Subject: Crop-spraying drone, 16 litres

Hello,

We supply spraying equipment to contractors and farm cooperatives whose fields are too wet, steep or small for a tractor. We want to offer them a battery-powered, four-rotor spraying drone, and expect to sell 3,000 a year.

It has to carry 16 kg of liquid. With its battery in and the tank empty it should weigh 22 kg. Our chargers are for 44.4 V packs, and a full drone should hover on 5.2 kW. One charge must last a tankful sprayed at 3 litres a minute. For gusts, every rotor needs at least 1.5 times the lift that it gives in a full hover.

The pumps should deliver at least 5 litres a minute in all, and measure the dose. The operator must be able to change the droplet size in flight. The drone follows mapped lanes with corrections from our base station, keeps its height over the crop and notices obstacles ahead.

Crews fly from a trailer with a clear square of 2.3 m for the turning rotors, and store the drone on a shelf with 560 mm of headroom. They fill it with a 40 mm lance, and must be able to take out tank and battery by hand, in gloves and without tools. It works from 0 to 40 °C in dust, rain and its own spray, is hosed down every evening, and has to survive landings at three times its standing load.

We aim for a factory cost of 4,000 euros with one battery. The maker we have in mind is a metal and plastics works. It cannot work carbon fibre.

Could you send us a design?

Regards

# The design

**Lift for a full tank**

The brief allows 22 kg dry and 16 kg of liquid, so I start from 38 kg, or 373 N: 93 N a rotor. Hover power falls as the propeller grows. A 914 mm propeller would need about 12% more than one of 1,020 mm, and 5.2 kW leaves no room for that. A propeller of 1,050 mm would save another 3%, but with the same gap between tips it fills the whole 2.3 m square. I take 1,020 mm at 1,206 mm spacing, which spans 2,226 mm and leaves 186 mm between neighbouring tips.

Such a propeller gives 97 N at 2,250 rpm for 4.2 N m, and 179 N at 3,050 rpm for 7.8 N m. A geared motor could be smaller, but it adds wear and a second set of bearings in the spray, four times over. I drive directly with a bought magnet ring and a winding 88 mm across and 22 mm long, rated at 1,750 W. At 110 rpm per volt it yields 0.087 N m per ampere, so 7.8 N m takes 90 A from a 100 A controller.

The rigid hub puts an estimated 16 N m of bending into the motor in forward flight. Two 6001 bearings stand 29 mm apart between centres, so each sees about 550 N. The 12 mm stainless shaft with its 7 mm bore sees 16,000 / 150 = 107 MPa, reversed at every turn; whether it survives that fatigue at the press fits has yet to be worked out. The bearings sit 0.025 mm tight in the aluminium base, since 70 K of warming opens a 28 mm seat round a steel ring by about 0.022 mm. The 0.003 mm left doesn't cover the tolerances, so the outer rings also need retaining compound.

The blades are moulded in PPS with 40% glass. Nylon would take up water, and with it change weight and stiffness. Each blade swings on a steel bush for storage. Its eye sees an estimated 5.1 kN and 86 MPa at 3,180 rpm, the full speed in air at 40 °C, hence the 14 mm boss round it. Whether its weld line lasts at that stress isn't shown; it must be calculated and spun.

**Arms and frame without carbon**

The rear arms are the longer ones: 729 mm from the rotor axis to the clamp's edge. At 179 N that is 130 N m, and a 40 x 1.5 mm tube in 6061-T6 carries it at 78 MPa, against a yield of 240. The weakest section is the 10 mm hole for the antenna lead, 564 mm from the rotor, with about 86 MPa on the net section and over twice that at its edge, whose fatigue life is still to be calculated. A 30 mm tube would also stay below yield, at 143 MPa, but it bends two and a half times as far, and the power pair, data cable and spray hose have to pass through it.

A single 4 mm deck would be simpler to build on. Two 2 mm decks whose middles lie 54 mm apart weigh the same and are several hundred times stiffer once tied together. Five pieces of one extruded channel tie them, with the four arm roots clamped in between. Each root passes its moment to M5 bolts 40 mm apart, about 1.6 kN a bolt.

The cost aim sorts the processes. Root clamps, motor mounts, bases and bells come four or eight to a drone, so at 12,000 or more a year a die-casting tool is cheaper than milling from solid. The decks come once each, and a laser cuts them without a tool. Covers and legs are mouldings. The legs are ribbed channels in glass-filled nylon, with aluminium sleeves that keep the bolts' preload off the plastic. An arched aluminium strap joins the feet on each side.

**Where 16 litres and the battery sit**

A tank slung under the frame would keep the weight low, but crews would have to fill it beneath the decks and draw it out between the legs. I put it on top, where it lifts straight out. A flat tank would spread its last litre over the whole floor, and would stand about 50 mm taller, at the very limit of the shelf. So a sump of 192 x 142 mm reaches down through the decks, holds about 5 litres and drains to one outlet. The tank is rotationally moulded in HDPE: the wall comes out even round the sump, handle and necks, and the mould suits 3,000 a year.

The battery stands upright behind the sump, so either comes out without the other. The price is balance. The centre of mass lies an estimated 35 mm behind the rotors' middle when full and 47 mm when empty. The pack hangs on two aluminium rests in the moulded cheeks of its bay, and its plug carries no weight.

**From tank to droplet**

Pressure nozzles fix the droplet size mostly by their bore. A spinning disc sets it by speed, so each pod carries a 56 mm ribbed disc about 230 mm below the blades. At 16,000 rpm the rim runs at 47 m/s. The motor needs 0.04 N m there, which is 67 W of its 80 W.

One large pump would leave the split among four discs to the hoses. I use four peristaltic pumps at 2 ml a turn and 700 rpm, 1.4 litres a minute each. No gear, shaft or bearing touches the liquid, stopped rollers shut the line, and the motor's pulses count the dose. Each pump needs 0.33 N m. A 40 W motor at 7,500 rpm gives 0.051 N m, and two gear stages of 49:15 make that about 0.49 N m after losses. A peak of 0.53 N m is slightly beyond it, so the pump needs a stronger motor, then a test.

**Cables, assembly and service**

Two AWG4 leads run from the battery socket through the left side beam to a hub board, from which sleeved AWG12 pairs run inside the arms. The arm feeds have no fuse of their own, because a blown one would bring the drone down. Three sealed cases hold the boards, with a rubber boot at each cable port. The flight computer floats on gel dampers at about 13 Hz, well below the rotors' 29 to 53 Hz. Two satellite antennas stand 543 mm apart on the rear arms and give heading as well as position. Radars look ahead and down.

Assembly starts on the lower deck with boards, beams and socket. Legs, pumps and the arms with their motors follow, then the upper deck, atomizers and covers. Tank and battery drop in from above, and the propellers go on last. For service, with tank and covers off, an arm slides out in its clamp once its cables and hose are unplugged and six screws are removed.

**Against the brief**

My tally of weights comes to 26.2 kg with wiring, so the full drone weighs 42.2 kg, or 414 N. With the mass 35 mm aft, each rear rotor carries 110 N.

- Payload, 16 kg: met; the tank holds about 17 litres to the brim.
- Dry mass, 22 kg: missed, at an estimated 26.2 kg. Aluminium arms and decks and moulded blades are part of the price of doing without carbon. I see no cheap way to shed 4.2 kg, so I ask the buyer: is 26.2 kg acceptable?
- Hover power, 5.2 kW: missed in heat. The shafts take 4.4 kW at this weight, and 4.4 / 0.85 = 5.2 kW at 85% efficiency, with nothing to spare; propellers of 914 mm would need 5.8 kW. Air at 40 °C adds about 4%, which makes 5.4 kW, and the 3% that the square still allows wouldn't mend that. I ask the buyer whether 5.4 kW will do on such days, and a full drone's hover power must still be measured.
- One charge per tankful: met by calculation. Discs and pumps add about 0.5 kW, and 5.3 minutes at 5.9 kW, in the heat, take 525 Wh of 800.
- Pack voltage, 44.4 V: met, with 12 cells of 3.7 V.
- Lift reserve, 1.5: to be tested. By calculation the rear rotors have 179 / 110 = 1.63. Air at 40 °C is about 8% thinner and would leave barely 1.5 at the same speed, so the controllers then let the rotors turn at up to 3,180 rpm, which brings back the 179 N for the same 7.8 N m.
- Flow, 5 litres a minute: 5.6 by calculation, but open until the pumps have that stronger motor.
- Droplet size, dose accuracy, lanes, height and obstacle sensing: to be tested.
- Clear square, 2.3 m: met at 2,226 mm. That leaves only 37 mm a side, so landing on the trailer is to be tested.
- Headroom, 560 mm: met, 504 mm over the cap's valve.
- Filling lance, 40 mm: met, with a 48 mm bore.
- Removal without tools: met; tank hooks, hose coupling, sensor plug and battery latch open by hand. In gloves: to be tested; the sensor's small screwed plug low on the sump is the doubtful one; a push-on plug would cure it.
- Dust, rain, hosing and temperature: to be tested. The lift motors are open: they drain, and an epoxy coating keeps water and spray off their windings.
- Landings at three times the load: to be tested. The front legs see an estimated 25 MPa standing, so about 75 MPa; damp, this nylon breaks near 110 MPa, and sooner at 40 °C, so the legs may need thicker walls.
- Cost, 4,000 euros: not costed; every part must still be priced. The repeated castings, shared channel, laser-cut decks and simple tank mould serve it.

Two more points need a stand. Flutter of the blades is estimated at 4,100 rpm, not far above their 3,180. And with all rotors at full torque the battery gives about 290 A, for seconds only. If the plug fails in flight the drone falls, so one rated at 150 A alone won't do: plug, socket, the hub board's terminals and the pack's fuse are specified to hold 300 A for 10 s. Below 43 V the same power takes more than that, so the controllers need a joint current limit. The plug has two blades of 13 x 3 mm a pole, each with 145 A in such a burst, and the stand must show how warm they get.

I won't release the drone until all the tests named here have passed, the changes are made and the open sums are done.

design.py (build123d, millimetres) builds the pieces and their assembly, and ends with product, the parts list, where each made piece names the folder of its shop programs. Part 1 of 4:

FILE: design.py
"""Four-rotor crop-spraying drone, 16 litres. The nose points to -y; the origin lies under the middle of the rotor square."""

import math
from functools import cache

from build123d import *


def both(*points):
    """The points and their mirror images in the first coordinate."""
    return [(s * p[0], *p[1:]) for p in points for s in ((1, -1) if p[0] else (1,))]


def corners(x, y, at=(0, 0)):
    return [(at[0] + i * x, at[1] + j * y) for i in (1, -1) for j in (1, -1)]


def polar(r, angle):
    return r * math.cos(math.radians(angle)), r * math.sin(math.radians(angle))


def thread(male, d, start, run, pitch=None):
    return {"male": male, "d": d, "pitch": pitch or PITCH[d], "from": list(start), "to": [a + b for a, b in zip(start, run)]}


def slope(angle):
    return math.tan(math.radians(angle))


# Skeleton
ROTOR_SPACING = 1206
PROP_D = 1020
ARM_Z = 275
ARM_D, ARM_WALL = 40, 1.5
FRONT_SWEEP, REAR_SWEEP = 36.3, 54  # of the arms, from the x axis
FRONT_REACH, REAR_REACH = 614, 789  # rotor axis to the tube's inner end
DRAFT, CAST_DRAFT = 1, 2
WALL = 2  # of mouldings
SHEET = 2
CLEAR = {2.9: 3.3, 3: 3.4, 4: 4.5, 4.2: 4.6, 5: 5.5, 6: 6.6}  # clearance hole of each screw
PILOT = {2.9: 2.3, 4.2: 3.3}  # for thread-forming screws
PITCH = {2.5: 0.45, 3: 0.5, 4: 0.7, 5: 0.8, 6: 1}

# Canopy
CANOPY_WALL, CANOPY_EDGE = 2.2, 10
CANOPY_TIP, CANOPY_CORNER, CANOPY_FLANK = (0, -463, 314), (90, -463, 314), (152, -372, 314)
VENT_FACET = (CANOPY_CORNER, (1, -0.68, -0.17))
CANOPY_FACETS = [(CANOPY_TIP, (0, -1, 0.36)), (CANOPY_TIP, (0, -1, -0.19)), VENT_FACET, (CANOPY_CORNER, (1, -0.68, 0.95)),
                 (CANOPY_FLANK, (1, -0.16, 0.68)), ((150, -372, 314), (1, -0.04, -0.05)), ((128, -380, 212), (1, -0.06, -1)), ((0, -442, 203), (0, -0.035, -1))]
HOOD_CROWN = [(-455, 346), (-320, 404), (-196, 436)]
HOOD_BACK = ((0, -194, 402), (0, 1, 0.12))
SEAM_AT, SEAM_UP, SEAM_GAP = (0, -455, 331), (0, -0.25, 1), 4
NOSE_BACK = [(-362, 190), (-345, 296), (-303, 318), (-292, 329), (-230, 352), (-220, 374), (-197, 377), (-197, 450)]
VENT_X, VENT_Z, VENT_FLOOR, VENT_WALL = (102, 126), (224, 290), -382, 1.4
VENT_SCREWS = [(114, 238), (114, 276)]
HOOD_FRONT_POSTS, HOOD_FRONT_POST = both((72, -350)), 60
HOOD_REAR_POSTS, HOOD_REAR_POST = [(0, -212)], 100
SHOULDER_OUTLINE = [(-302, 310), (-291, 327), (-228, 350), (-218, 372), (-185, 376), (-128, 336), (-104, 334), (-104, 303), (-160, 303), (-178, 326), (-225, 335), (-284, 314)]
SHOULDER_X = (142, 157)
SHOULDER_LEAN = ((157, 0, 340), (1, 0, 0.28))
SHOULDER_SCREWS = [(149, -136), (149, -114)]
CHIN_HALF, CHIN_Y, CHIN_FLOOR = 112, (-375, -214), 205
CHIN_SCREWS = both((92, -298), (76, -232))
TERRAIN_AT, CAMERA_AT, SENSOR_SCREW = (-42, -282), (42, -282), 24
RADAR_PORT = (0, -335)

# Tank
TANK_WALL, TANK_EDGE, TANK_BLEND = 3, 14, 3
TANK_FLOOR, TANK_FLOOR_SLOPE, TANK_HALF = 304, 0.025, 155
TANK_FACETS = [((0, 0, TANK_FLOOR), (TANK_FLOOR_SLOPE, 0, -1)), ((0, -190, 0), (0.03, -1, 0)), ((85, -188, 0), (1, -0.64, 0)), ((TANK_HALF, 0, 0), (1, 0, 0)),
               ((TANK_HALF, 72, 0), (1, 0.68, 0)), ((0, 164, 0), (0.03, 1, 0)), ((0, -190, 420), (0.04, -0.75, 1)), ((0, -128, 459), (0.03, 0.08, 1)),
               ((TANK_HALF, 0, 396), (0.76, 0, 1)), ((100, -164, 404), (1, -0.64, 1.1))]
SUMP_HALF, SUMP_Y, SUMP_FLOOR, SUMP_DRAFT, SUMP_PLAY = 96, (4, 146), 94, 0.03, 2.5
SUMP_FOOT = ((0, SUMP_Y[0], 128), (0.04, -1, -1))
SUMP_FACETS = [((0, 0, SUMP_FLOOR), (SUMP_DRAFT, 0, -1)), ((0, SUMP_Y[0], 0), (SUMP_DRAFT, -1, 0)), ((0, SUMP_Y[1], 0), (SUMP_DRAFT, 1, 0)), ((SUMP_HALF, 0, 0), (1, 0, 0)),
               SUMP_FOOT, ((0, 0, 350), (0, 0, 1))]
CROWN_FACETS = [((0, 0, 468), (0.03, 0, 1)), ((44, 0, 467), (1, 0, 0.8)), ((0, 34, 468), (0.04, -1, 0.3)), ((0, 116, 468), (0.04, 1, 0.9)), ((0, 0, 410), (0, 0, -1))]
HANDLE_D, HANDLE_BEND = 22, 20
HANDLE_PATH = [(-116, 434), (-84, 487), (-4, 484), (14, 428)]
FILLER_AT, FILLER_D, FILLER_TOP, FILLER_PITCH = (0, 75), 58, 498, 6
DRAIN_AT, DRAIN_D, DRAIN_END = (0, 70), 28, 84
LEVEL_AT, LEVEL_D, FILLER_BORE, DRAIN_BORE, BREATHER_D = (30, 111), 16, 48, 22, 6
CAP_D, CAP_HIGH, CAP_RIBS, GASKET = 68, 29, 12, 2
THREAD_DEEP, THREAD_TIP, THREAD_PLAY = 0.35, 0.17, 0.5  # depth and tip of the neck thread in pitches, play in mm a side
FILLER_THREAD_Z, CAP_Z, CAP_RELIEF = 484, FILLER_TOP + 0.8 * GASKET, (-6, -1)
CAP_BORE, CAP_ROOT = FILLER_D + 2 * THREAD_PLAY + 0.2, FILLER_D + 2 * (THREAD_DEEP * FILLER_PITCH + THREAD_PLAY)
PAD_D, PAD_HIGH = 16, 4
PADS = both((114, 84), (114, -78))
LATCH_X, LATCH_Y, LATCH_W, LATCH_T, LATCH_FOOT, LATCH_HOOK = 159, -69, 24, 3, 30, 11  # a spring hook on each side holds the tank down
LEDGE_Z, LEDGE_DEEP, LEDGE_HALF, LEDGE_HIGH = 355, 10, 16, 22
LATCH_SCREWS = [(135, LATCH_Y), (149, LATCH_Y)]
TRIM_LONG, TRIM_DEEP, TRIM_WALL = 160, 7, 2  # edge trim ahead of the sump

# Landing gear. A leg's rows: z, x of its inner face, y from and to, depth along x, and how far the section is turned (x per y)
FRONT_LEG = [(298, 125, -198, -142, 33, 0), (252, 125, -203, -144, 33, 0), (204, 145, -250, -198, 38, 0.35), (62, 244, -323, -286, 22, 0.35), (44, 262, -334, -300, 15, 0), (18, 262, -334, -302, 15, 0)]
REAR_LEG = [(298, 125, 228, 312, 24, 0), (246, 125, 240, 332, 24, 0), (208, 146, 292, 356, 28, -0.2), (62, 243, 412, 452, 20, -0.2), (44, 262, 428, 464, 15, 0), (18, 262, 432, 464, 15, 0)]
FRONT_LEG_BOLTS, REAR_LEG_BOLTS = corners(14, 13, (-171, ARM_Z)), corners(24, 13, (277, ARM_Z))
FRONT_LEG_WALLS, REAR_LEG_WALLS = [(3.8, 3.4), (4.2, 3.8), (4.6, 5.6), (3.8, 3.8), (3.8, 3.8), (3.8, 3.8)], [(3.8, 3.8)] * 6  # web and flanges at each row, measured level
LEG_END, LEG_RIB, LEG_SIDE = 3.2, 2.2, 0.16
LEG_BOSS, LEG_SLEEVE = 12, (5.3, 8)  # metal sleeves take the bolts' preload off the nylon
LEG_RIBS = [275, 238, 200, 172, 144, 116, 88, 56]
TRACK, FOOT_Y = 536, (-318, 448)
FOOT_HALF, FOOT_HEEL, FOOT_TOE, FOOT_HIGH, FOOT_WALL = 18, 20, 72, 18, 3
FIN_X, FIN, FIN_HALF, FIN_TOP = -6, 4, 14, 42
FOOT_SCREWS = [(0, 26), (0, 37)]
STRAP_W, STRAP_T, STRAP_Z, STRAP_START = 20, 6, 14, 26
STRAP_SCREWS = [(0, 36), (0, 58)]
STRAP_END, STRAP_RAMP, STRAP_ANGLE, STRAP_KNEE, STRAP_CROWN = 50, 80, 8, 60, 900

# Motor pod. Its pieces are drawn about the rotor axis at the height of the arm; +x points away from the body
POD_WALL, POD_EDGE = 1.8, 6
POD_TOP, POD_BOTTOM, POD_BEAK, POD_COLLAR = 31, -55, 80, -81
POD_UPPER = [(61, 0), (60, 18), (52, POD_TOP)]
POD_LOWER = [(61, 0), (60, -16), (54, -34), (38, POD_BOTTOM)]
BEAK_UPPER = [((POD_BEAK, 0, 20), (0.38, 0, 1)), ((POD_BEAK, 44, 15), (0.25, 1, 1.2))]
BEAK_LOWER = [((POD_BEAK, 0, -34), (0.3, 0, -1)), ((POD_BEAK, 44, -24), (0.05, 1, -1))]
COLLAR_TOP, COLLAR_HALF, COLLAR_BEVEL, BEAK_HALF = 26.5, 33, 13, 46
POD_SCREWS = corners(22, 43)
GUARD_Z, GUARD_HALF, GUARD_OUT, GUARD_SCREWS = (-9.5, 16), 43, 25, both((12, 6))
LENS_Z, LENS_HALF, LENS_OUT = (-29, -10), 37, 11
LAMP_WINDOW = (26, -25)
POD_VENTS, POD_VENT_X, POD_VENT_W, POD_VENT_PITCH = 7, (57, 73), 4.5, 7  # the rotor's wash passes down through the beak and the controller's fins

# Propeller: 97 N at 2,250 rpm and 4.2 N m, 179 N at 3,050 rpm and 7.8 N m. A blade's rows: radius, chord ahead of and behind the pitch axis, thickness, pitch angle
BLADE = [(49, 12, 12, 4.8, 0), (60, 15, 16, 5.1, 0), (72, 18, 22, 5.5, 3), (88, 22, 31, 6.1, 13), (108, 26, 43, 6.2, 20), (147, 31, 58, 6.9, 20), (181, 31, 56, 6.9, 17), (219, 30, 51, 6.7, 14.5), (261, 29, 46, 6.2, 12.5),
         (308, 27, 40, 5.6, 10.5), (357, 25, 35, 4.6, 9.5), (408, 21, 28, 3.6, 8.5), (460, 18, 22, 2.8, 7.5), (PROP_D / 2, 13, 16, 2.5, 7)]
AEROFOIL = [(0.04, 0.45), (0.14, 0.83), (0.32, 1), (0.55, 0.85), (0.8, 0.43)]  # share of the chord, share of the thickness
BLADE_LAND, BLADE_LUG, BLADE_EYE, BLADE_PIVOT, BLADE_NECK = 0.9, 5.8, 19, 36, 76
BLADE_ROOT, BLADE_BOSS_D = 14, 19.5  # a tall boss lines the eye, which takes 5.1 kN and 86 MPa at 3,180 rpm
BLADE_BORE, BLADE_FOLD, BLADE_WASHER = 12, 95, (12.5, 25, 0.5)
DISC_SPRING, SPRING_FREE, SPRING_FITTED = (12.2, 25, 0.7), 1.6, 1.3  # DIN 2093 C, 400 N as fitted

FRAME_GAP = 52
FLOOR, CEILING = ARM_Z - FRAME_GAP / 2, ARM_Z + FRAME_GAP / 2
DECK_BOTTOM, DECK_TOP, SHELF_TOP = FLOOR - SHEET, CEILING + SHEET, CEILING + 2 * SHEET
BAY_HALF, BAY_Y, FRAME_HALF, TAIL = 102, (0, 304), 125, 360
LOWER_DECK = [(134, -308), (178, -246), (FRAME_HALF, -209), (FRAME_HALF, -100), (150, -82), (204, -5), (FRAME_HALF, 50), (FRAME_HALF, TAIL)]
UPPER_DECK = [*LOWER_DECK[:2], (148, -216), (158, -166), (158, -54), (170, -54), *LOWER_DECK[5:]]
PASSES = {"sensors": (24, -270), "front hose": (93, -46), "rear hose": (58, -55), "spray link": (86, -166)}  # grommets in the lower deck
DECK_GROMMETS = [*both(PASSES["sensors"], PASSES["front hose"], PASSES["rear hose"]), PASSES["spray link"]]
GROMMET_HOLE, GROMMET_BORE, GROMMET_D, GROMMET_LIP = 25, 19, 30, 2
UPPER_WINDOWS = [(-52, 52, -276, -224), (-66, 66, -196, -70), (-96, 96, -4, 20)]
LOWER_WINDOWS = [(-32, 32, -224, -116)]  # closed by the hub's tray
TIE_BRIDGES = {"rear power": (96, -87, 62), "front bus": (88, -205, -35), "rear bus": (89, -130, 55), "main": (16, -60, -90)}  # x, y, heading
BEAM_WEB, BEAM_FLANGE, BEAM_SCREW_X = 3, 4, 116
SIDE_BEAM, FRONT_BEAM = (46, TAIL), (-206, -94)
SIDE_BEAM_SCREWS, FRONT_BEAM_SCREWS, TAIL_BEAM_SCREWS = (58, 140, 222, 345), (-197, -104), (-85, 85)
CLAMP_LONG, CLAMP_BOLT, CLAMP_END, CLAMP_GAP, SADDLE, CLAMP_FLANGE = 60, 26, 10, 0.5, 2.5, 3.5
CLAMP_SCREWS = [(0, CLAMP_BOLT), (0, -CLAMP_BOLT)]  # hold the arm on the lower deck before the upper goes on
GROMMET_WALL, GROMMET_LONG = 1.5, 8
KEY_D = 5  # cast pip that keys the tube
CHEEK_OUTLINE = [(16, 300), (16, 246), (34, 205), (250, 228), (300, 246), (300, 330), (170, 348), (170, 300)]
CHEEK_WALL, CHEEK_SCREWS = 2.5, corners(64, 15, (140, ARM_Z))
SHELF_FRONT, SHELF_BACK, SHELF_HALF, TONGUE_HALF, BEND_R = VENT_FLOOR + CANOPY_WALL, -280, 122, 70, 2
SHELF_SCREWS = both((64, -299), (80, -288))
BRACE_X, BRACE_WEB, BRACE_FLANGE, BRACE_Y, BRACE_Z = 72, -12, 8, (-307, -277), (257, 295)  # two webs tie the apron to the lower deck
BRACE_FOOT_SCREWS, BRACE_NOSE_SCREWS = (-299, -285), (265, 287)
GUIDE_Y, GUIDE_T, GUIDE_BORE, DUCT_X, DUCT_Z = (66, 170, 277), 6, 8.5, 110.5, (ARM_Z - 5.6, ARM_Z + 5.6)  # rubber guides keep the main leads off beam and bolts
RADAR_Z, RADAR_SIZE = 176, (212, 30, 36)
RADAR_SCREWS = both((56, RADAR_Z))
MAST_FROM_ROTOR, MAST_LONG, MAST_BOSS_D, MAST_SEAT, MAST_LEAD_D = 564, 44, 38, 36, 10  # the lead's hole passes an SMA nut, 9.2 over its corners
MAST_BOLTS, MAST_SCREWS = [(0, 28), (0, -28)], both((10, 0))

# Motor mount and lift motor, in the pod's coordinates
ARM_END, MOUNT_CLAMP = -29, 48
MOUNT_CLAMP_AT = ARM_END - MOUNT_CLAMP / 2
MOUNT_OUT, MOUNT_HALF, MOUNT_ROOF, MOUNT_TOP, MOUNT_WALL, MOUNT_BOSS, CAP_BOSS = 51, 33, 23.5, 27, 2, 11, 7
MOUNT_WEB, MOUNT_WEB_LAP, MOUNT_WEB_HIGH = 4.5, 15, 10  # carries each side wall on to the clamp's bosses
MOTOR_SCREWS, ESC_SCREWS, STEM_POSTS = corners(14, 14), corners(6, 12, (35, 0)), [(-13, 25), (-13, -25), (13, -25)]
ESC_X, ESC_HALF, ESC_BOTTOM = (22, 45), 21, -34
ESC_FINS, ESC_FIN_PITCH, ESC_FIN_OUT, ESC_FIN_Z = 13, 4.8, 72, (-32, -2)
MAIN_BEARING, SEAT_PRESS = (12, 28, 8), 0.025  # 6001 2RS C3; the aluminium seat is still tight at 70 K over ambient
BEARING_Z = (29, 58)
BASE_FOOT_D, BASE_DISH, BASE_POST_D, BASE_TOP, BASE_LIP_D = 48, (33.5, 36), 34, 68, 24
STATOR_D, STATOR_Z, SLOTS, POLES, AIR_GAP = 88, (43, 65), 36, 42, 0.5
RING_D, RING_Z, MAGNET = 95, (42, 66), 1.6
BELL_D, BELL_Z, BELL_WALL, BELL_VENTS, PROP_SEAT = 100, (37, 78), 2.2, 24, 83
BELL_HUB = BEARING_Z[1] + MAIN_BEARING[2]
BELL_RIB, BELL_BOSS = 4.5, 5  # ribs over and under the crown tie the propeller's bosses to the hub
SHAFT_BORE, SHAFT_HOLLOW = 7, 54  # drilled from below for lightness
STOCK = 0.5  # on cast faces that are turned
SHAFT_END, SHAFT_PRESS, SPIGOT_D, CLIP_GROOVE = 25, 0.03, 14, (11.5, 1.1)  # groove to DIN 471
HUB_PLATE, HUB_OUTLINE, HUB_CORNER = 4, [(14, 23), (50, 12), (50, -12), (14, -23)], 10
HUB_SCREWS = [polar(16, 45 + 90 * k) for k in range(4)]
HUB_GAP, PIVOT_HOLE, PIVOT_D = BLADE_ROOT + 2 * BLADE_WASHER[2] + SPRING_FITTED, 6.2, BLADE_BORE - 0.2

# Atomizer
STEM_FLANGE_D, STEM_TOP, STEM_D, STEM_FLOOR, STEM_END = 66, -51.5, 37, (-116, -113), -126
STEM_DRAINS, STEM_DRAIN_D = [polar(13.8, 45 + 180 * k) for k in range(2)], 3  # let water out of the motor's well
SPINNER_D, SPINNER_LONG, SPINNER_SCREWS, SPINNER_SEAL = 28, 36, [(0, 9.5), (0, -9.5)], (6, 10, 2)
DISC_D, DISC_Z, DISC_HUB, DISC_VANES, DISC_BORE, DISC_FLAT, DISC_STUB = 56, -137, -128, 24, 5, 2, 6.5
FEED_X, FEED_D, FEED_WALL, FEED_Z, FEED_BEND, FEED_ANGLE, FEED_TIP = -22, 6, 0.8, (-16, -113), 12, 45, 9
HOSE_Z, HOSE_MOUTH = -9, -44

# Peristaltic pumps, 2 ml a turn and 1.4 litres a minute each, drawn about their shafts from the underside of the head
PUMP_X, PUMP_Y, PUMP_Z = (80, -80, -34, 34), -80, 122
PUMP_HALF, PUMP_FRONT, PUMP_BACK = 22, -33, 27
HEAD_FLOOR, HEAD_TOP, CASE_TOP, LID_TOP = 2.5, 23, 50.5, 53.5
PUMP_SCREWS = [(0, 22.5), *both((17.3, -19))]
RACE_D, TUBE_D, TUBE_BORE, TUBE_Z, TUBE_END = 38, 9, 6, 12.7, 22.6
TUBE_R, TUBE_X, TUBE_EASE = (RACE_D - TUBE_D) / 2, 13, 30
FITTING_COLLAR, FITTING_COLLARS, FERRULE = 10.4, [(TUBE_END, 24.2), (27.1, 28.7)], (8.8, 10, 3.6)  # collars on both sides of the head's wall anchor each fitting
ROLLER_D, ROLLER_LONG, ROLLER_PIN, PIN_LONG = 10, 14, 3, 18
PINCH = 2.5  # between roller and race, for the tube's two walls of 1.5
ROLLERS = [polar((RACE_D - ROLLER_D) / 2 - PINCH, 30 + 120 * k) for k in range(3)]
CARRIER_D, CARRIER_Z, CARRIER_WEB = 30, 3, 2.5
PUMP_BEARING, PUMP_SEAL, PUMP_SEAL_Z = (8, 16, 5), (8, 14, 4), 25  # 688
TIP_BEARING, TIP_BEARING_Z = (5, 11, 5), -2.6  # 685 2RS
PUMP_FLATS, PUMP_TIP_D, JOURNAL_PRESS = 6, TIP_BEARING[0] - 0.02, 0.01  # journal m5
MODULE, PINION_TEETH, WHEEL_TEETH, SHIFT = 0.5, 15, 49, 0.3
BACKLASH = {PINION_TEETH: 0.08, WHEEL_TEETH: 0.05}  # taken off each tooth
CLUSTER_AT = (0, -MODULE * (PINION_TEETH + WHEEL_TEETH) / 2)
WHEEL_Z, CLUSTER_Z, PINION_Z = (35, 40), (34.5, 41, 44), (40.8, 46)
CLUSTER_BUSH = (3.04, 4.5, 6)
CAN_D, CAN_LONG, CAN_SHAFT, CAN_BOSS, CAN_SCREWS = 35.8, 50, (3.175, 13), (13, 4.5), both((12.5, 0))  # 3650 motor
CAN_LEAD = 4
PINION_BORE, CLUSTER_BORE = CAN_SHAFT[0] - 0.02, CLUSTER_BUSH[1] - 0.02
OUTLET_Y, OUTLET_TOP, BARB, BARB_D = 36, 30, 8.6, 7.2
MANIFOLD_Y, MANIFOLD_HALF, MANIFOLD_D, MANIFOLD_BORE, INLET_DROP, INLET_BARB = 53, 78, 16, 12, 19, 10
PORTS, PORT_REACH = [(x - math.copysign(TUBE_X, x), 0) for x in PUMP_X], MANIFOLD_Y - TUBE_END + BARB
BRACKET_Y, BRACKET_HALF, BRACKET_BOLTS = (-116, -51), 107, both((BEAM_SCREW_X, -62))

# Tank outlet, drawn about the drain
VALVE_Z, VALVE_MOUTH, OUTLET_FOOT, OUTLET_BOSS, STRAINER_THREAD, STRAINER_TOP = 72, 12, 58, 22, 20, 124  # the strainer's thread is M20 x 1.5
COUPLING_THREAD, COUPLING_LONG, COUPLING_BORE = (13.16, 1.337, 9), 20, 9  # G1/4: diameter, pitch, length
STRAINER_SEAT = OUTLET_FOOT - 0.8 * GASKET

# Battery, drawn about its own middle
BATTERY_Y, BATTERY_HALF, BATTERY_Z, BATTERY_CORNER, BATTERY_WALL = 236, (87, 61), (104, 394), 12, 1.6
BATTERY_CAP, BUMPER, BUMPER_WALL, RAIL_HALF, RAIL_OUT = 28, 30, 2.5, 4, 4
BATTERY_SCREWS, COLLAR_D, COLLAR_HIGH = corners(79, 53), 7.2, BUMPER_WALL - 0.3
SOCKET_HALF, SOCKET_Y, SOCKET_TOP, PLUG_TOP = 40, (305, 328), 330, 388
SOCKET_SCREWS = both((30, 316))
PLUG_SCREWS, PLUG_LEADS, PLUG_LEAD_D = corners(35, 18, (0, 359)), [(-16, 368), (0, 368), (16, 368)], 12
MAIN_STUDS, STUD_BOSS, STUD_LONG, LUG = [(22, 266), (22, 284)], 5, 10, 1.5
CELLS, CELL_SIZE, CELL_PAD = 12, (146, 9, 210), (136, 6, 180)
REST_Z, REST_HALF, REST_HIGH, REST_T, REST_SCREWS = 330, 23, 25, 6, [(0, 336), (0, 349)]  # the pack hangs on two plates, abreast of its centre of mass
PLUG_FLOAT, CATCH_Z, CATCH_OUT, CATCH_HALF = 1, 319, 3, 8  # the plug carries no weight; its latch hooks under a nose of the socket
GRIP_HALF, GRIP_HIGH, GRIP_SCREWS, GRIP_WELL = (73, 11), 14, both((57, 0), (66, 0)), (48, 42)

# Boards and their sealed cases
BOARD_Z, BOARD_T, CASE_RIM, RIM_Z, RIM_W = 7, 1.6, 5, 5, 3.5
COVER_Z, BOARD_TOP = RIM_Z + 0.65 * GASKET, BOARD_Z + BOARD_T
EAR_OUT, EAR_W, FOOT_EAR, COVER_EAR = 9.5, 8, 2.5, 4
HUB_AT, HUB_SIZE, HUB_HIGH = (0, -170), (84, 130), 31
SPRAY_SIZE, SPRAY_HIGH = (116, 60), 25
FLIGHT_AT, FLIGHT_SIZE, FLIGHT_HIGH, FINS = (0, -338), (100, 62), 23, 11
AIR_PORT, AIR_PORT_D, MEMBRANE = [(20, 0)], 3, (10, 0.3)  # the barometer feels the outside air through a membrane in the flight tray
DAMPER_D, DAMPER_HIGH, DAMPER_THREAD = 10, 12, 4.8  # four carry the flight computer at 13 Hz, under the rotors' 29 to 53 Hz
SIGNAL_D, PUMP_LEAD_D, LINK_D, MAIN_D = 4, 4.5, 5.4, 8.5  # cables
TERMINAL, TERMINAL_HIGH, TERMINAL_STUD, TERMINAL_HOLE = 13, 6, 11, 1.6
TERMINAL_PINS = [(2.54 * i, 2.54 * j) for i in (0, 1, -1, 2, -2) for j in (0, 1, -1, 2, -2)]
# A boot's row: width and height inside, how far this room and the boot reach from the board's edge, the bore that grips the cable and its height over the board
BOOTS = {"Signal": (9.4, 5.2, 10, 13, SIGNAL_D, 1.9), "Pump": (13.2, 7, 10, 13, PUMP_LEAD_D, 3.5), "Link": (16.6, 10.4, 13, 15.6, LINK_D, 5.5),
         "Power": (21, 10.3, 24, 24, 0, 0), "Coax": (5, 8.1, 6.5, 6.5, 0, 0), "Main": (10, 15, 0, 9, MAIN_D, TERMINAL_HIGH + MAIN_D / 2)}
BOOT_WALL, BOOT_LIP, BOOT_FLANGE, BOOT_SQUEEZE = 1.5, 1, (0.2, 2.3), 0.2
ARM_PORTS = (("+x", -1), ("-x", -1), ("-x", 1), ("+x", 1))
HUB_TERMINALS = both((13, 52))
HUB_PORTS = {**{f"J{k + 1}": (edge, y * 42, "Power") for k, (edge, y) in enumerate(ARM_PORTS)}, **{f"J{k + 5}": (edge, y * 20, "Signal") for k, (edge, y) in enumerate(ARM_PORTS)},
             "J9": ("+x", 0, "Link"), "J10": ("-x", 0, "Signal"), **{f"J{k + 11}": ("-y", 16 * k - 24, "Signal") for k in range(4)},
             **{f"J{k + 15}": ("+y", x, "Main") for k, (x, _) in enumerate(HUB_TERMINALS)}}
SPRAY_PORTS = {"J1": ("-x", 8, "Link"), **{f"J{k + 2}": ("+y", x, "Pump") for k, x in enumerate((-38, 38, 18, -18))}, "J6": ("+y", 0, "Signal")}
FLIGHT_PORTS = {"J1": ("+y", 0, "Signal"), **{f"J{k + 2}": ("+y", x, "Coax") for k, x in enumerate((-32, -17, 32, 17))}}
CASES = {"Hub": (Pos(*HUB_AT, FLOOR), HUB_SIZE, HUB_PORTS), "Spray": (Pos(*HUB_AT, DECK_BOTTOM) * Rot(0, 180, 0), SPRAY_SIZE, SPRAY_PORTS),
         "Flight": (Pos(*FLIGHT_AT, SHELF_TOP + DAMPER_HIGH), FLIGHT_SIZE, FLIGHT_PORTS)}
CLINCH = {3: (4.2, 6.3, 1.5), 4: (5.4, 7.9, 2), 5: (6.4, 8.7, 2)}  # hole, body and height of self-clinching nuts
WASHER_M4 = (4.3, 9, 0.8)  # ISO 7089
SIDE_BEAM_HOLES, FRONT_BEAM_HOLES = [(REAR_LEG_BOLTS, CLINCH[5][0]), (CHEEK_SCREWS, CLEAR[4.2])], [(FRONT_LEG_BOLTS, CLINCH[5][0])]

# Free lengths of the harnesses, from end or hold to the next
LENGTHS = {"Main lead red": [130, 111, 108, 190, 51], "Pack lead red": [96], "Main lead black": [130, 111, 108, 220, 51], "Pack lead black": [96], "Pack bus": [100],
           "Battery bus": [125, 145, 130, 180, 105, 9], "Spray link": [9, 76, 9], "Flight link": [9, 100, 9], "Obstacle radar lead": [160, 9], "Terrain radar lead": [80, 9],
           "Flow camera lead": [80, 9], "Pump leads 1": [75, 9], "Pump leads 2": [75, 9], "Pump leads 3": [46, 9], "Pump leads 4": [46, 9],
           "Level sensor lead": [62, 145, 80, 9], "Tank hose": [68], "Arm power 1": [51, 654], "Arm bus 1": [9, 41, 704], "Spray hose 1": [220, 709], "Motor phases 1": [56],
           "Atomizer phases 1": [47], "Arm power 2": [51, 654], "Arm bus 2": [9, 41, 704], "Spray hose 2": [220, 709], "Motor phases 2": [56], "Atomizer phases 2": [47],
           "Arm power 3": [53, 909], "Arm bus 3": [9, 45, 949], "Spray hose 3": [979], "Motor phases 3": [56], "Atomizer phases 3": [47], "RTK antenna lead 3": [565],
           "Link antenna lead 3": [555], "Arm power 4": [53, 909], "Arm bus 4": [9, 45, 949], "Spray hose 4": [979], "Motor phases 4": [56], "Atomizer phases 4": [47],
           "RTK antenna lead 4": [565], "Link antenna lead 4": [555]}


# Features that many pieces share. Those with a mode work on the part that is being built.
CUT, KEEP = Mode.SUBTRACT, Mode.INTERSECT
FRONT = Plane.XZ  # x across, z up; heights on it run toward the nose
SIDE = Plane.YZ
MIDDLE = [(0, 0)]


def outline(points, radius=0, inset=0, symmetric=False):
    if symmetric:
        points = [*points, *((-x, y) for x, y in reversed(points) if x)]
    if sum(a[0] * b[1] - b[0] * a[1] for a, b in zip(points, [*points[1:], points[0]])) < 0:
        points = points[::-1]
    with BuildSketch() as sketch:
        Polygon(*points, align=None)
        if inset:
            offset(amount=-inset, kind=Kind.INTERSECTION)
        if radius:
            fillet(sketch.vertices(), radius)
    return sketch.sketch


def oblong(x0, x1, y0, y1, radius=0):
    return outline([(x0, y0), (x1, y0), (x1, y1), (x0, y1)], radius)


def slab(x0, x1, y0, y1, z0, z1, mode=Mode.ADD):
    with Locations(((x0 + x1) / 2, (y0 + y1) / 2, (z0 + z1) / 2)):
        Box(abs(x1 - x0), abs(y1 - y0), abs(z1 - z0), mode=mode)


def pins(points, d, z0, z1, draft=0, mode=Mode.ADD, on=Plane.XY):
    """Round posts, d across at z0, that narrow by the draft toward z1."""
    high = abs(z1 - z0)
    with Locations([on.location * Pos(x, y, (z0 + z1) / 2) * Rot(180 * (z1 < z0), 0, 0) for x, y in points]):
        if draft:
            Cone(d / 2, d / 2 - high * slope(draft), high, mode=mode)
        else:
            Cylinder(d / 2, high, mode=mode)


def holes(points, d, z0, z1, draft=0, on=Plane.XY):
    pins(points, d, z0, z1, draft, CUT, on)


def pilots(points, screw, z0, z1, on=Plane.XY):
    """Moulded holes for thread-forming screws, which enter at z0."""
    holes(points, PILOT[screw] + 0.05, z0, z1, 0.6, on)


def prism(sketch, z0, z1, draft=0, mode=Mode.ADD, on=Plane.XY):
    """The sketch at z0, extruded to z1, narrowing by the draft."""
    with BuildPart() as tool:
        extrude(sketch, abs(z1 - z0), dir=(0, 0, 1), taper=draft)
        if z1 < z0:
            mirror(about=Plane.XY, mode=Mode.REPLACE)
    add(tool.part.moved(on.location * Pos(0, 0, z0)), mode=mode)


def turned(profile, mode=Mode.ADD, at=Location(), radius=0):
    """The profile (r, z) revolved about z."""
    with BuildPart() as tool:
        revolve(FRONT * outline(profile, radius), Axis.Z)
    add(tool.part.moved(at), mode=mode)


def trim(point, normal):
    """Cuts off all that lies beyond the point along the normal."""
    split(bisect_by=Plane(point, z_dir=normal), keep=Keep.BOTTOM)


def faceted(facets, radius, inset=0, across=0, crown=None):
    """A body bounded by facets (point, outward normal) and their mirror images across an axis, with round edges; crown is an arc (y, z) over its top."""
    with BuildPart() as body:
        Box(1200, 1200, 1200)
        for point, normal in facets:
            for side in (1, -1) if across is not None and normal[across] else (1,):
                p, n = (Vector(*(v * side if k == across else v for k, v in enumerate(w))) for w in (point, normal))
                trim(p - n.normalized() * radius, n)
        if crown:
            arc = Edge.make_three_point_arc(*crown)
            pins([(arc.arc_center.X, arc.arc_center.Y)], 2 * (arc.radius - radius), -300, 300, mode=KEEP, on=SIDE)
        offset(amount=radius - inset, kind=Kind.ARC)
    return body.part


def mirrored(part, about=SIDE):
    with BuildPart() as other:
        add(part)
        mirror(about=about, mode=Mode.REPLACE)
    return other.part


# Canopy
@cache
def nose_skin(inset=0):
    with BuildPart() as skin:
        add(faceted(CANOPY_FACETS, CANOPY_EDGE, inset))
        for side in (1, -1):
            pocket = oblong(side * (VENT_X[0] - inset - 1), side * (VENT_X[1] + inset + 1), VENT_Z[0] - inset - 1, VENT_Z[1] + inset + 1, 7 + inset)
            prism(pocket, 60 - VENT_FLOOR, -VENT_FLOOR - inset, DRAFT, CUT, FRONT)
    return skin.part


def make_nose():
    with BuildPart() as nose:
        add(nose_skin())
        add(nose_skin(CANOPY_WALL), mode=CUT)
        trim(SEAM_AT, SEAM_UP)
        prism(outline([*NOSE_BACK, (-500, 450), (-500, 190)]), -200, 200, mode=KEEP, on=SIDE)
        prism(outline([(TONGUE_HALF + 3, VENT_FLOOR), (TONGUE_HALF + 5, -340)], symmetric=True), 195, 210, mode=CUT)
        holes(both(*VENT_SCREWS), CLEAR[3], -VENT_FLOOR + 1, -VENT_FLOOR - 4, on=FRONT)
    return nose.part


def make_hood():
    seats = [(HOOD_FRONT_POSTS, SHELF_TOP + HOOD_FRONT_POST), (HOOD_REAR_POSTS, DECK_TOP + HOOD_REAR_POST)]
    with BuildPart() as room:
        add(faceted([*CANOPY_FACETS, HOOD_BACK], CANOPY_EDGE, CANOPY_WALL, crown=HOOD_CROWN))
        for points, z in seats:
            pins(points, 12, z, z + 40, -DRAFT, CUT)
    with BuildPart() as hood:
        add(faceted([*CANOPY_FACETS, HOOD_BACK], CANOPY_EDGE, crown=HOOD_CROWN))
        add(room.part, mode=CUT)
        trim(Vector(SEAM_AT) + (0, 0, SEAM_GAP), -Vector(SEAM_UP))
        for points, z in seats:  # sunk screw seats
            holes(points, 8, z + WALL, z + 45, -DRAFT)
            holes(points, CLEAR[3], z - 1, z + 3)
    return hood.part


def make_seam_strip():
    """Closes the seam between nose and hood."""
    with BuildPart() as strip:
        add(faceted(CANOPY_FACETS, CANOPY_EDGE, 0.3))
        add(faceted(CANOPY_FACETS, CANOPY_EDGE, SEAM_GAP + 0.3), mode=CUT)
        trim(SEAM_AT, -Vector(SEAM_UP))
        trim(Vector(SEAM_AT) + (0, 0, SEAM_GAP), SEAM_UP)
        trim((0, NOSE_BACK[-1][0], 0), (0, 1, 0))
    return strip.part


@cache
def make_left_vent():
    with BuildPart() as vent:
        for inset, floor, mode in ((-0.8, 0, Mode.ADD), (VENT_WALL - 0.8, VENT_WALL, CUT)):
            prism(oblong(VENT_X[0] + inset, VENT_X[1] - inset, VENT_Z[0] + inset, VENT_Z[1] - inset, 6 - inset), 60 - VENT_FLOOR, floor - VENT_FLOOR, DRAFT, mode, FRONT)
        bar = sum(VENT_Z) / 2
        prism(oblong(*VENT_X, bar - 0.95, bar + 0.95), VENT_WALL - VENT_FLOOR, 60 - VENT_FLOOR, DRAFT / 2, on=FRONT)
        prism(oblong(VENT_X[0] - 0.8, VENT_X[1] + 0.8, VENT_Z[0] - 0.8, VENT_Z[1] + 0.8, 6.8), 60 - VENT_FLOOR, -VENT_FLOOR, DRAFT, KEEP, FRONT)
        trim(*VENT_FACET)
        holes(VENT_SCREWS, CLEAR[3], 3 - VENT_FLOOR, -1 - VENT_FLOOR, on=FRONT)
    return vent.part


def make_right_vent():
    return mirrored(make_left_vent())


@cache
def make_left_shoulder(drilled=True):
    inner, outer = SHOULDER_X
    with BuildPart() as room:
        prism(outline(SHOULDER_OUTLINE, 1, WALL), inner, outer - WALL, DRAFT, on=SIDE)
        trim(Vector(SHOULDER_LEAN[0]) - (WALL, 0, 0), SHOULDER_LEAN[1])
        for x, y in SHOULDER_SCREWS:
            prism(oblong(y - 2.8, y + 2.8, DECK_TOP - 2, DECK_TOP + 12, 1.5), outer, x - 3, DRAFT, CUT, SIDE)
    with BuildPart() as shoulder:
        prism(outline(SHOULDER_OUTLINE, 3), inner, outer, DRAFT / 2, on=SIDE)
        trim(*SHOULDER_LEAN)
        add(room.part, mode=CUT)
        if drilled:
            holes(SHOULDER_SCREWS, PILOT[2.9], DECK_TOP - 1, DECK_TOP + 13)
    return shoulder.part


def make_right_shoulder(drilled=True):
    return mirrored(make_left_shoulder(drilled))


def sensor_screws(at):
    return [(at[0], at[1] + s * SENSOR_SCREW) for s in (1, -1)]


def make_chin():
    with BuildPart() as room:
        prism(oblong(WALL - CHIN_HALF, CHIN_HALF - WALL, CHIN_Y[0] + WALL, CHIN_Y[1] - WALL, 14), DECK_BOTTOM, CHIN_FLOOR + WALL, 4)
        fillet(room.edges().group_by(Axis.Z)[0], 4)
    with BuildPart() as chin:
        prism(oblong(-CHIN_HALF, CHIN_HALF, *CHIN_Y, 16), DECK_BOTTOM, CHIN_FLOOR, 4)
        fillet(chin.edges().group_by(Axis.Z)[0], 6)
        add(room.part, mode=CUT)
        pins(CHIN_SCREWS, 11, CHIN_FLOOR + 1, DECK_BOTTOM, DRAFT / 2)
        holes(CHIN_SCREWS, 7.4, CHIN_FLOOR, DECK_BOTTOM - WALL, DRAFT / 2)
        holes(CHIN_SCREWS, CLEAR[3], DECK_BOTTOM - WALL, DECK_BOTTOM)
        holes([TERRAIN_AT, CAMERA_AT], 18, CHIN_FLOOR, CHIN_FLOOR + WALL)
        holes([RADAR_PORT], GROMMET_HOLE, CHIN_FLOOR, CHIN_FLOOR + WALL)
        holes(sensor_screws(TERRAIN_AT) + sensor_screws(CAMERA_AT), CLEAR[3], CHIN_FLOOR, CHIN_FLOOR + WALL)
    return chin.part


# Tank
def neck_thread(d, pitch, z, start, end, play=0):
    """A right-hand ridge with flanks of 30 degrees on a neck d across, between two angles; at angle 0 its middle lies at z."""
    tip, foot = d / 2 + THREAD_DEEP * pitch + play, d / 2 - 0.3
    half = THREAD_TIP * pitch / 2 + play
    flank = half + (tip - foot) * slope(30)
    with BuildPart(mode=Mode.PRIVATE) as ridge:
        with BuildLine() as line:
            Helix(pitch, pitch * (end - start) / 360, d / 2)
        sweep(FRONT * outline([(foot, -flank), (tip, -half), (tip, half), (foot, flank)]), line.wire(), is_frenet=True)
    return ridge.part.moved(Pos(0, 0, z + pitch * start / 360) * Rot(0, 0, start))


@cache
def tank_skin(inset=0):
    """Body, sump, crown, handle and closed necks, blended into each other."""
    with BuildPart() as skin:
        add(faceted(TANK_FACETS, TANK_EDGE, inset))
        for facets in (SUMP_FACETS, CROWN_FACETS):
            add(faceted(facets, TANK_EDGE, inset))
            fillet(skin.edges(Select.NEW), TANK_BLEND + inset)
        with BuildLine(SIDE) as grip:
            FilletPolyline(*HANDLE_PATH, radius=HANDLE_BEND)
        path = grip.wire()
        with BuildSketch(Plane(path @ 0, x_dir=(1, 0, 0), z_dir=path % 0)):
            Circle(HANDLE_D / 2 - inset)
        sweep(path=path)
        fillet(skin.edges(Select.NEW), TANK_BLEND + inset)
        for at, d, z0, z1 in ((FILLER_AT, FILLER_D, 440, FILLER_TOP - inset), (DRAIN_AT, DRAIN_D, SUMP_FLOOR + 20, DRAIN_END + inset)):
            pins([at], d - 2 * inset, z0, z1)
            fillet(skin.edges(Select.NEW), TANK_BLEND / 2 + inset)
        for s in (1, -1):  # pockets for the latches
            walls = [((s * TANK_HALF, LATCH_Y + way * LEDGE_HALF, 0), (-s * SUMP_DRAFT, way, 0)) for way in (1, -1)]
            walls += [((s * TANK_HALF, 0, z), (-s * SUMP_DRAFT, 0, way)) for z, way in ((LEDGE_Z, -1), (LEDGE_Z + LEDGE_HIGH, 1))]
            add(faceted([*walls, ((s * (TANK_HALF - LEDGE_DEEP), 0, 0), (-s, 0, 0))], 2, -inset, across=None), mode=CUT)
            fillet(skin.edges(Select.NEW), TANK_WALL + 0.5 - inset)
        if not inset:
            add(neck_thread(FILLER_D, FILLER_PITCH, FILLER_THREAD_Z, 5, 355).moved(Pos(*FILLER_AT)))
    return skin.part


def level_seat():
    """On the sump's slanted foot, z pointing out of it."""
    (x, z), ((_, y, knee), normal) = LEVEL_AT, SUMP_FOOT
    return Plane((x, y + normal[0] * x + knee - z, z), z_dir=normal)


def make_tank():
    with BuildPart() as tank:
        add(tank_skin())
        add(tank_skin(TANK_WALL), mode=CUT)
        holes([FILLER_AT], FILLER_BORE, FILLER_TOP, FILLER_TOP - TANK_WALL)
        holes([DRAIN_AT], DRAIN_BORE, DRAIN_END, DRAIN_END + TANK_WALL)
        holes(MIDDLE, LEVEL_D, 2, -6, on=level_seat())
    return tank.part


def make_filler_cap(threaded=True):
    """z = 0 is the face that bears on the gasket."""
    with BuildPart() as cap:
        pins(MIDDLE, CAP_D, 3 - CAP_HIGH, 3, DRAFT)
        fillet(cap.edges().group_by(Axis.Z)[-1], 3)
        pins([polar(CAP_D / 2, (k + 0.5) * 360 / CAP_RIBS) for k in range(CAP_RIBS)], 4.5, 3 - CAP_HIGH, -1, DRAFT)
        holes(MIDDLE, CAP_BORE - 0.6, 0, 3 - CAP_HIGH, -0.55)
        if threaded:
            holes(MIDDLE, CAP_BORE, CAP_RELIEF[0], 3 - CAP_HIGH)
            holes(MIDDLE, CAP_ROOT + 0.2, *CAP_RELIEF)
            for start in range(-740, 700, 360):
                add(neck_thread(FILLER_D, FILLER_PITCH, FILLER_THREAD_Z - CAP_Z, start, start + 360, THREAD_PLAY), mode=CUT)
        holes(MIDDLE, BREATHER_D, 0, 3)
    return cap.part


def make_breather_valve():
    """Lets air in through the cap as the tank empties, and no liquid out."""
    r = BREATHER_D / 2 + 0.2
    with BuildPart() as valve:
        turned([(2, 4), (5, 4), (5, 3), (r, 3), (r, 0), (r + 0.4, 0), (1, -7), (0, -7), (0, -6), (2, 0)])
    return valve.part


def make_cap_gasket():
    with BuildPart() as gasket:
        pins(MIDDLE, FILLER_D - 0.4, 0, GASKET)
        holes(MIDDLE, FILLER_D - 10, 0, GASKET)
    return gasket.part


def make_tank_latch(drilled=True):
    """x = 0 is the arm's inner face and y the height above the ground; the foot bears under the upper deck, and a thumb on the tab frees the hook."""
    hook, t = LEDGE_Z + 0.2, LATCH_T
    profile = [(-LATCH_FOOT, CEILING), (0, CEILING), (0, hook), (-LATCH_HOOK, hook), (-LATCH_HOOK, hook + 3), (0, hook + 3.4), (0, hook + 23), (5, hook + 33), (5 + t, hook + 31.5), (t, hook + 22),
               (t, CEILING - t + 2), (t - 2, CEILING - t), (-LATCH_FOOT, CEILING - t)]
    with BuildPart() as latch:
        for way in (1, -1):
            prism(outline(profile, 0.8), 0, way * LATCH_W / 2, DRAFT / 2)
            prism(outline([(1, hook + 1), (0.3 - LATCH_HOOK, hook + 1), (0.3 - LATCH_HOOK, hook + 4), (1, hook + 23)], 0.5), 0, way * 1.5, DRAFT)  # ramp
        if drilled:
            holes([(x - LATCH_X, 0) for x, _ in LATCH_SCREWS], CLEAR[4], -CEILING, t - CEILING, on=FRONT)
    return latch.part


def make_edge_trim():
    with BuildPart() as edging:
        prism(oblong(BAY_Y[0] - TRIM_DEEP, BAY_Y[0] + TRIM_WALL, DECK_BOTTOM - TRIM_WALL, FLOOR + TRIM_WALL, 1.5), -TRIM_LONG / 2, TRIM_LONG / 2, on=SIDE)
        slab(-TRIM_LONG, TRIM_LONG, BAY_Y[0] - TRIM_DEEP, BAY_Y[0], DECK_BOTTOM, FLOOR, CUT)
    return edging.part


# Landing gear
def leg_section(row, web=0, flange=0):
    z, x, y0, y1, deep, turn = row
    near, far = (-2, deep - web) if web else (0, deep)
    y0, y1, middle = y0 + flange, y1 - flange, (y0 + y1) / 2
    bevel = 1.5 if web else 3.5
    side = [(near, near * LEG_SIDE), (far - bevel, (far - bevel) * LEG_SIDE), (far, far * LEG_SIDE + bevel)]
    points = [(d, y0 + e) for d, e in side] + [(d, y1 - e) for d, e in reversed(side)]
    return Face(Wire.make_polygon([(x + d + turn * (y - middle), y, z) for d, y in points]))


def leg_x(rows, z):
    a, b = next((a, b) for a, b in zip(rows, rows[1:]) if a[0] >= z >= b[0])
    return a[1] + (b[1] - a[1]) * (a[0] - z) / (a[0] - b[0])


def leg(rows, walls, bolts, foot_y):
    """A ribbed channel, open toward the middle of the drone."""
    top, bottom = rows[0], rows[-1]
    screws = [(foot_y + y, z) for y, z in FOOT_SCREWS]
    with BuildPart() as room:
        loft([leg_section(row, *wall) for row, wall in zip(rows, walls)], ruled=True)
        for z, half in [(top[0], LEG_END), *((z, LEG_RIB / 2) for z in LEG_RIBS), (bottom[0], LEG_END)]:
            x = leg_x(rows, z)
            prism(outline([(x - 20, z - half + 0.4), (x + 55, z - half - 0.6), (x + 55, z + half + 0.6), (x - 20, z + half - 0.4)]), -500, 500, mode=CUT, on=FRONT)
    with BuildPart() as part:
        loft([leg_section(row) for row in rows], ruled=True)
        add(room.part, mode=CUT)
        trim((top[1], 0, top[0] - 0.1), (0.03, 0, 1))
        trim((bottom[1] - 1, 0, bottom[0]), (0.015, 0, -1))
        pins(bolts, LEG_BOSS, top[1] + top[4] - WALL, top[1], 0.6, on=SIDE)
        for y, z in bolts[::2]:  # ties to the end wall
            prism(oblong(y - WALL, y + WALL, z, top[0] - WALL), top[1] + top[4] - WALL, top[1] + 1, 0.6, on=SIDE)
        holes(bolts, LEG_SLEEVE[1], top[1], top[1] + top[4], on=SIDE)
        pins(screws, 7.6, bottom[1] + bottom[4] - 1, bottom[1], DRAFT, on=SIDE)
        pilots(screws, 4.2, bottom[1], bottom[1] + 12.6, SIDE)
    return part.part


@cache
def make_left_front_leg():
    return leg(FRONT_LEG, FRONT_LEG_WALLS, FRONT_LEG_BOLTS, FOOT_Y[0])


def make_right_front_leg():
    return mirrored(make_left_front_leg())


@cache
def make_left_rear_leg():
    return leg(REAR_LEG, REAR_LEG_WALLS, REAR_LEG_BOLTS, FOOT_Y[1])


def make_right_rear_leg():
    return mirrored(make_left_rear_leg())


@cache
def make_foot_a(drilled=True):
    """Under the left front and right rear leg; its toe points along +y to the strap."""
    half = FOOT_HALF - FOOT_WALL
    with BuildPart() as foot:
        prism(oblong(-FOOT_HALF, FOOT_HALF, -FOOT_HEEL, FOOT_TOE, 9), 0, FOOT_HIGH, 3)
        fillet(foot.edges().group_by(Axis.Z)[-1], 3)
        prism(oblong(-STRAP_W / 2 - 3, STRAP_W / 2 + 3, STRAP_START - 2, FOOT_TOE + 5, 1), FOOT_HIGH, STRAP_Z, 2, CUT)
        prism(oblong(FIN_X - FIN, FIN_X, -FIN_HALF, FIN_HALF, 1.5), FOOT_HIGH, FIN_TOP, DRAFT / 2)
        prism(oblong(-half, half, FOOT_WALL - FOOT_HEEL, FOOT_TOE - FOOT_WALL, 6), 0, STRAP_Z - FOOT_WALL, 3, CUT)
        prism(oblong(0.2 - half, half - 0.2, FOOT_WALL - FOOT_HEEL + 0.2, STRAP_START - 5, 5.8), 0, FOOT_HIGH - FOOT_WALL, 3, CUT)
        for y in (-6, 8):  # ribs under the leg
            prism(oblong(-half - 1, half + 1, y - 1.1, y + 1.1), FOOT_HIGH - 2, 0, DRAFT)
        pins(STRAP_SCREWS, 8.5, STRAP_Z - 1, 2, DRAFT)
        pilots(STRAP_SCREWS, 4.2, STRAP_Z, 0)
        if drilled:
            holes(FOOT_SCREWS, CLEAR[4.2], FIN_X, FIN_X - FIN, on=SIDE)
    return foot.part


def make_foot_b(drilled=True):
    return mirrored(make_foot_a(drilled))

def strap_middle():
    """Length of the level stretch at the top of the arch."""
    a = math.radians(STRAP_ANGLE)
    return FOOT_Y[1] - FOOT_Y[0] - 2 * (STRAP_START + STRAP_END + (STRAP_KNEE + STRAP_CROWN) * math.sin(a) + STRAP_RAMP * math.cos(a))


def make_skid_strap():
    with BuildPart() as strap:
        with BuildLine() as line:
            edge = Line((0, 0), (STRAP_END, 0))
            for radius, way, straight in ((STRAP_KNEE, 1, STRAP_RAMP), (STRAP_CROWN, -1, strap_middle()), (STRAP_CROWN, -1, STRAP_RAMP), (STRAP_KNEE, 1, STRAP_END)):
                arc = JernArc(edge @ 1, edge % 1, radius, way * STRAP_ANGLE)
                edge = Line(arc @ 1, arc @ 1 + (arc % 1) * straight)
        with BuildSketch(SIDE):
            Rectangle(STRAP_T, STRAP_W)
        sweep(path=line.wire())
        length = (edge @ 1).X
        holes([(x, 0) for _, y in STRAP_SCREWS for x in (y - STRAP_START, length - y + STRAP_START)], CLEAR[4.2], -5, 5, on=FRONT)
    return strap.part


# Motor pod covers
@cache
def pod_skin(up, inset=0):
    """The pod above (1) or below (-1) its seam: a drum, a beak outboard and a collar round the arm."""
    profile = POD_UPPER if up > 0 else POD_LOWER
    lean, seam = up * slope(DRAFT), ((0, 0, -20 * up), (0, 0, -up))
    beak = [seam, ((0, 0, 0), (-1, 0, 0)), ((0, 0, profile[-1][1] - up), (0, 0, up)), ((POD_BEAK, 0, 0), (1, 0, lean)), ((POD_BEAK, BEAK_HALF, 0), (0.12, 1, lean)), *(BEAK_UPPER if up > 0 else BEAK_LOWER)]
    collar = [seam, ((-10, 0, 0), (1, 0, 0)), ((POD_COLLAR, 0, 0), (-1, 0, lean)), ((POD_COLLAR, COLLAR_HALF, 0), (-0.3, 1, lean)), ((0, 0, up * COLLAR_TOP), (0, 0, up)),
              ((POD_COLLAR, COLLAR_HALF, up * COLLAR_BEVEL), (-0.18, 0.6, up))]
    waist = (2 * profile[0][0] - profile[1][0], -profile[1][1])
    with BuildPart() as skin:
        with BuildSketch(FRONT):
            add(outline([waist, *profile[1:]], 5 - inset, inset, symmetric=True))
            split(bisect_by=SIDE)
        revolve(axis=Axis.Z)
        add(faceted(beak, POD_EDGE, inset, across=1))
        add(faceted(collar, POD_EDGE, inset, across=1))
        trim((0, 0, 0), (0, 0, -up))
    return skin.part


def pod_vents(z0, z1):
    """Cuts the slots in the beak; they narrow from z0, inside, to z1."""
    for k in range(POD_VENTS):
        y = POD_VENT_PITCH * (k - POD_VENTS // 2)
        prism(oblong(*POD_VENT_X, y - POD_VENT_W / 2, y + POD_VENT_W / 2, 1.5), z0, z1, DRAFT, CUT)


def make_upper_pod_shell(drilled=True):
    with BuildPart() as room:
        add(pod_skin(1, POD_WALL))
        pins(POD_SCREWS, 5.6, 0, POD_TOP, -DRAFT / 2, CUT)
        pins(STEM_POSTS, 6, MOUNT_TOP, POD_TOP, -DRAFT, CUT)
    with BuildPart() as shell:
        add(pod_skin(1))
        add(room.part, mode=CUT)
        holes(MIDDLE, ARM_D + 0.4, POD_COLLAR - 1, POD_COLLAR + 5, on=SIDE)
        holes(MIDDLE, BASE_FOOT_D + 1, POD_TOP, MOUNT_TOP)
        prism(lead_way(), POD_TOP, MOUNT_TOP, mode=CUT)
        holes(STEM_POSTS, CLEAR[3], POD_TOP, MOUNT_TOP)
        pilots(POD_SCREWS, 2.9, 0, 23)
        pod_vents(19, POD_TOP)
        if drilled:
            holes(GUARD_SCREWS, CLEAR[2.9], POD_BEAK + 1, POD_BEAK - 4, on=SIDE)
    return shell.part


def make_lower_pod_shell():
    half, sill = LAMP_WINDOW
    with BuildPart() as room:
        add(pod_skin(-1, POD_WALL))
        pins(POD_SCREWS, 9.4, 0, POD_BOTTOM, -DRAFT / 2, CUT)
    with BuildPart() as shell:
        add(pod_skin(-1))
        add(room.part, mode=CUT)
        holes(MIDDLE, ARM_D + 0.4, POD_COLLAR - 1, POD_COLLAR + 5, on=SIDE)
        holes(MIDDLE, STEM_FLANGE_D + 0.6, POD_BOTTOM, POD_BOTTOM + 3)
        prism(outline([(half + 2, 1), (half, sill)], symmetric=True), POD_BEAK - 5, POD_BEAK + 1, mode=CUT, on=SIDE)
        holes(POD_SCREWS, 6.4, -WALL, POD_BOTTOM, -DRAFT / 2)
        holes(POD_SCREWS, CLEAR[2.9], 0, -WALL)
        pod_vents(-33, -43)
    return shell.part


def beak_cap(half, heights, out, inset):
    """A faceted cap on the beak's face, which is x = 0."""
    return faceted([((-20, 0, 0), (-1, 0, 0)), ((out, 0, 0), (1, 0, 0)), ((out, half * 0.4, 0), (1, out / 60, 0)), ((0, half, 0), (0.3, 1, 0)),
                    ((0, 0, heights[1]), (0.14, 0, 1)), ((0, 0, heights[0]), (0.06, 0, -1))], 4, inset, across=1)


def make_pod_guard():
    with BuildPart() as guard:
        add(beak_cap(GUARD_HALF, GUARD_Z, GUARD_OUT, 0))
        add(beak_cap(GUARD_HALF, GUARD_Z, GUARD_OUT, WALL), mode=CUT)
        trim((0, 0, 0), (-1, 0, 0))
        pins(GUARD_SCREWS, 6, GUARD_OUT - 1, 0, DRAFT / 2, on=SIDE)
        pilots(GUARD_SCREWS, 2.9, 0, GUARD_OUT - 3, SIDE)
    return guard.part


def make_lamp_lens():
    with BuildPart() as lens:
        add(beak_cap(LENS_HALF, LENS_Z, LENS_OUT, 0))
        add(beak_cap(LENS_HALF, LENS_Z, LENS_OUT, WALL), mode=CUT)
        trim((0, 0, 0), (-1, 0, 0))
    return lens.part


# Propeller
def blade_plane(row):
    """x runs along the chord to the leading edge."""
    return Plane((row[0], 0, 0), x_dir=(0, *polar(1, row[4])), z_dir=(1, 0, 0))


def aerofoil(row):
    _, lead, trail, thick, angle = row
    back = 0.5 if angle < 5 else 0.8  # share of the thickness that lies above the chord
    stations = [(0, 0), *AEROFOIL, (1, 0)]
    upper, lower = (Edge.make_spline([Vector(lead - u * (lead + trail), way * (BLADE_LAND / 2 + v * share * (thick - BLADE_LAND))) for u, v in stations[::way]],
                                     parameters=[way * u ** 0.7 for u, _ in stations[::way]]) for way, share in ((1, back), (-1, 1 - back)))
    return blade_plane(row) * Face(Wire([upper, Edge.make_line(upper @ 1, lower @ 0), lower, Edge.make_line(lower @ 1, upper @ 0)]))


@cache
def make_blade_ccw(drilled=True):
    with BuildPart() as blade:
        loft([aerofoil(row) for row in BLADE])
        for way in (1, -1):
            prism(oblong(BLADE_PIVOT - BLADE_EYE, BLADE_NECK, -BLADE_EYE, BLADE_EYE, BLADE_EYE - 1), 0, way * BLADE_LUG / 2, 1.5)
            pins([(BLADE_PIVOT, 0)], BLADE_BOSS_D, 0, way * BLADE_ROOT / 2, DRAFT)
            fillet(blade.edges(Select.NEW).filter_by(lambda edge: abs(edge.center().Z) > 1), 0.6)
        holes([(BLADE_PIVOT, 0)], BLADE_BORE - 0.2, -BLADE_ROOT / 2, BLADE_ROOT / 2, 0.6)
        if drilled:
            holes([(BLADE_PIVOT, 0)], BLADE_BORE, -BLADE_ROOT, BLADE_ROOT)
    return blade.part


def make_blade_cw(drilled=True):
    return mirrored(make_blade_ccw(drilled), FRONT)


# Centre frame
def arm_frames():
    """(place of the pod, reach, hand of its rotor) for front left, front right, rear right and rear left."""
    half = ROTOR_SPACING / 2
    return [(Pos(x * half, y * half, ARM_Z) * Rot(0, 0, angle), reach, x * y) for x, y, angle, reach in
            ((1, -1, -FRONT_SWEEP, FRONT_REACH), (-1, -1, 180 + FRONT_SWEEP, FRONT_REACH), (-1, 1, 180 - REAR_SWEEP, REAR_REACH), (1, 1, REAR_SWEEP, REAR_REACH))]


def clamp_bolts(length, middle=0):
    return corners(length / 2 - CLAMP_END, CLAMP_BOLT, (middle, 0))


def root_bolts(points=None):
    """Where these points of the root clamps lie on the decks; the four bolts through both decks, if left out."""
    return [tuple((pod * Pos(x + CLAMP_LONG / 2 - reach, y)).position)[:2] for pod, reach, _ in arm_frames() for x, y in points or clamp_bolts(CLAMP_LONG)]


def brace_screws(places):
    return both(*((BRACE_X, v) for v in places))


def beam_screws():
    return both(*((BEAM_SCREW_X, y) for y in SIDE_BEAM_SCREWS + FRONT_BEAM_SCREWS)) + [(x, TAIL - FRAME_HALF + BEAM_SCREW_X) for x in TAIL_BEAM_SCREWS]


def deck(edge, drillings, windows=(), bridges=()):
    with BuildPart() as plate:
        with BuildSketch():
            add(outline(edge, 5, symmetric=True))
            add(oblong(-BAY_HALF - 0.3, BAY_HALF + 0.3, *BAY_Y, 3), mode=CUT)
            for window in windows:
                add(oblong(*window, 6), mode=CUT)
            for points, d in [(beam_screws(), CLEAR[4]), *drillings]:
                with Locations(points):
                    Circle(d / 2, mode=CUT)
            for x, y, heading in bridges:
                with Locations([Pos(s * x, y) * Rot(0, 0, s * heading) for s in (1, -1)]), Locations((0, 4.5), (0, -4.5)):
                    SlotOverall(7, 3, mode=CUT)
        extrude(amount=SHEET)
    return plate.part


def deck_nuts():
    """(thread, points, 1 above or -1 below) of the lower deck's clinch nuts."""
    return [(5, root_bolts(), -1), (4, root_bolts(CLAMP_SCREWS) + brace_screws(BRACE_FOOT_SCREWS), -1), (4, BRACKET_BOLTS, 1),
            (3, CHIN_SCREWS + case_feet(SPRAY_SIZE, HUB_AT), 1), (3, case_feet(HUB_SIZE, HUB_AT), -1)]
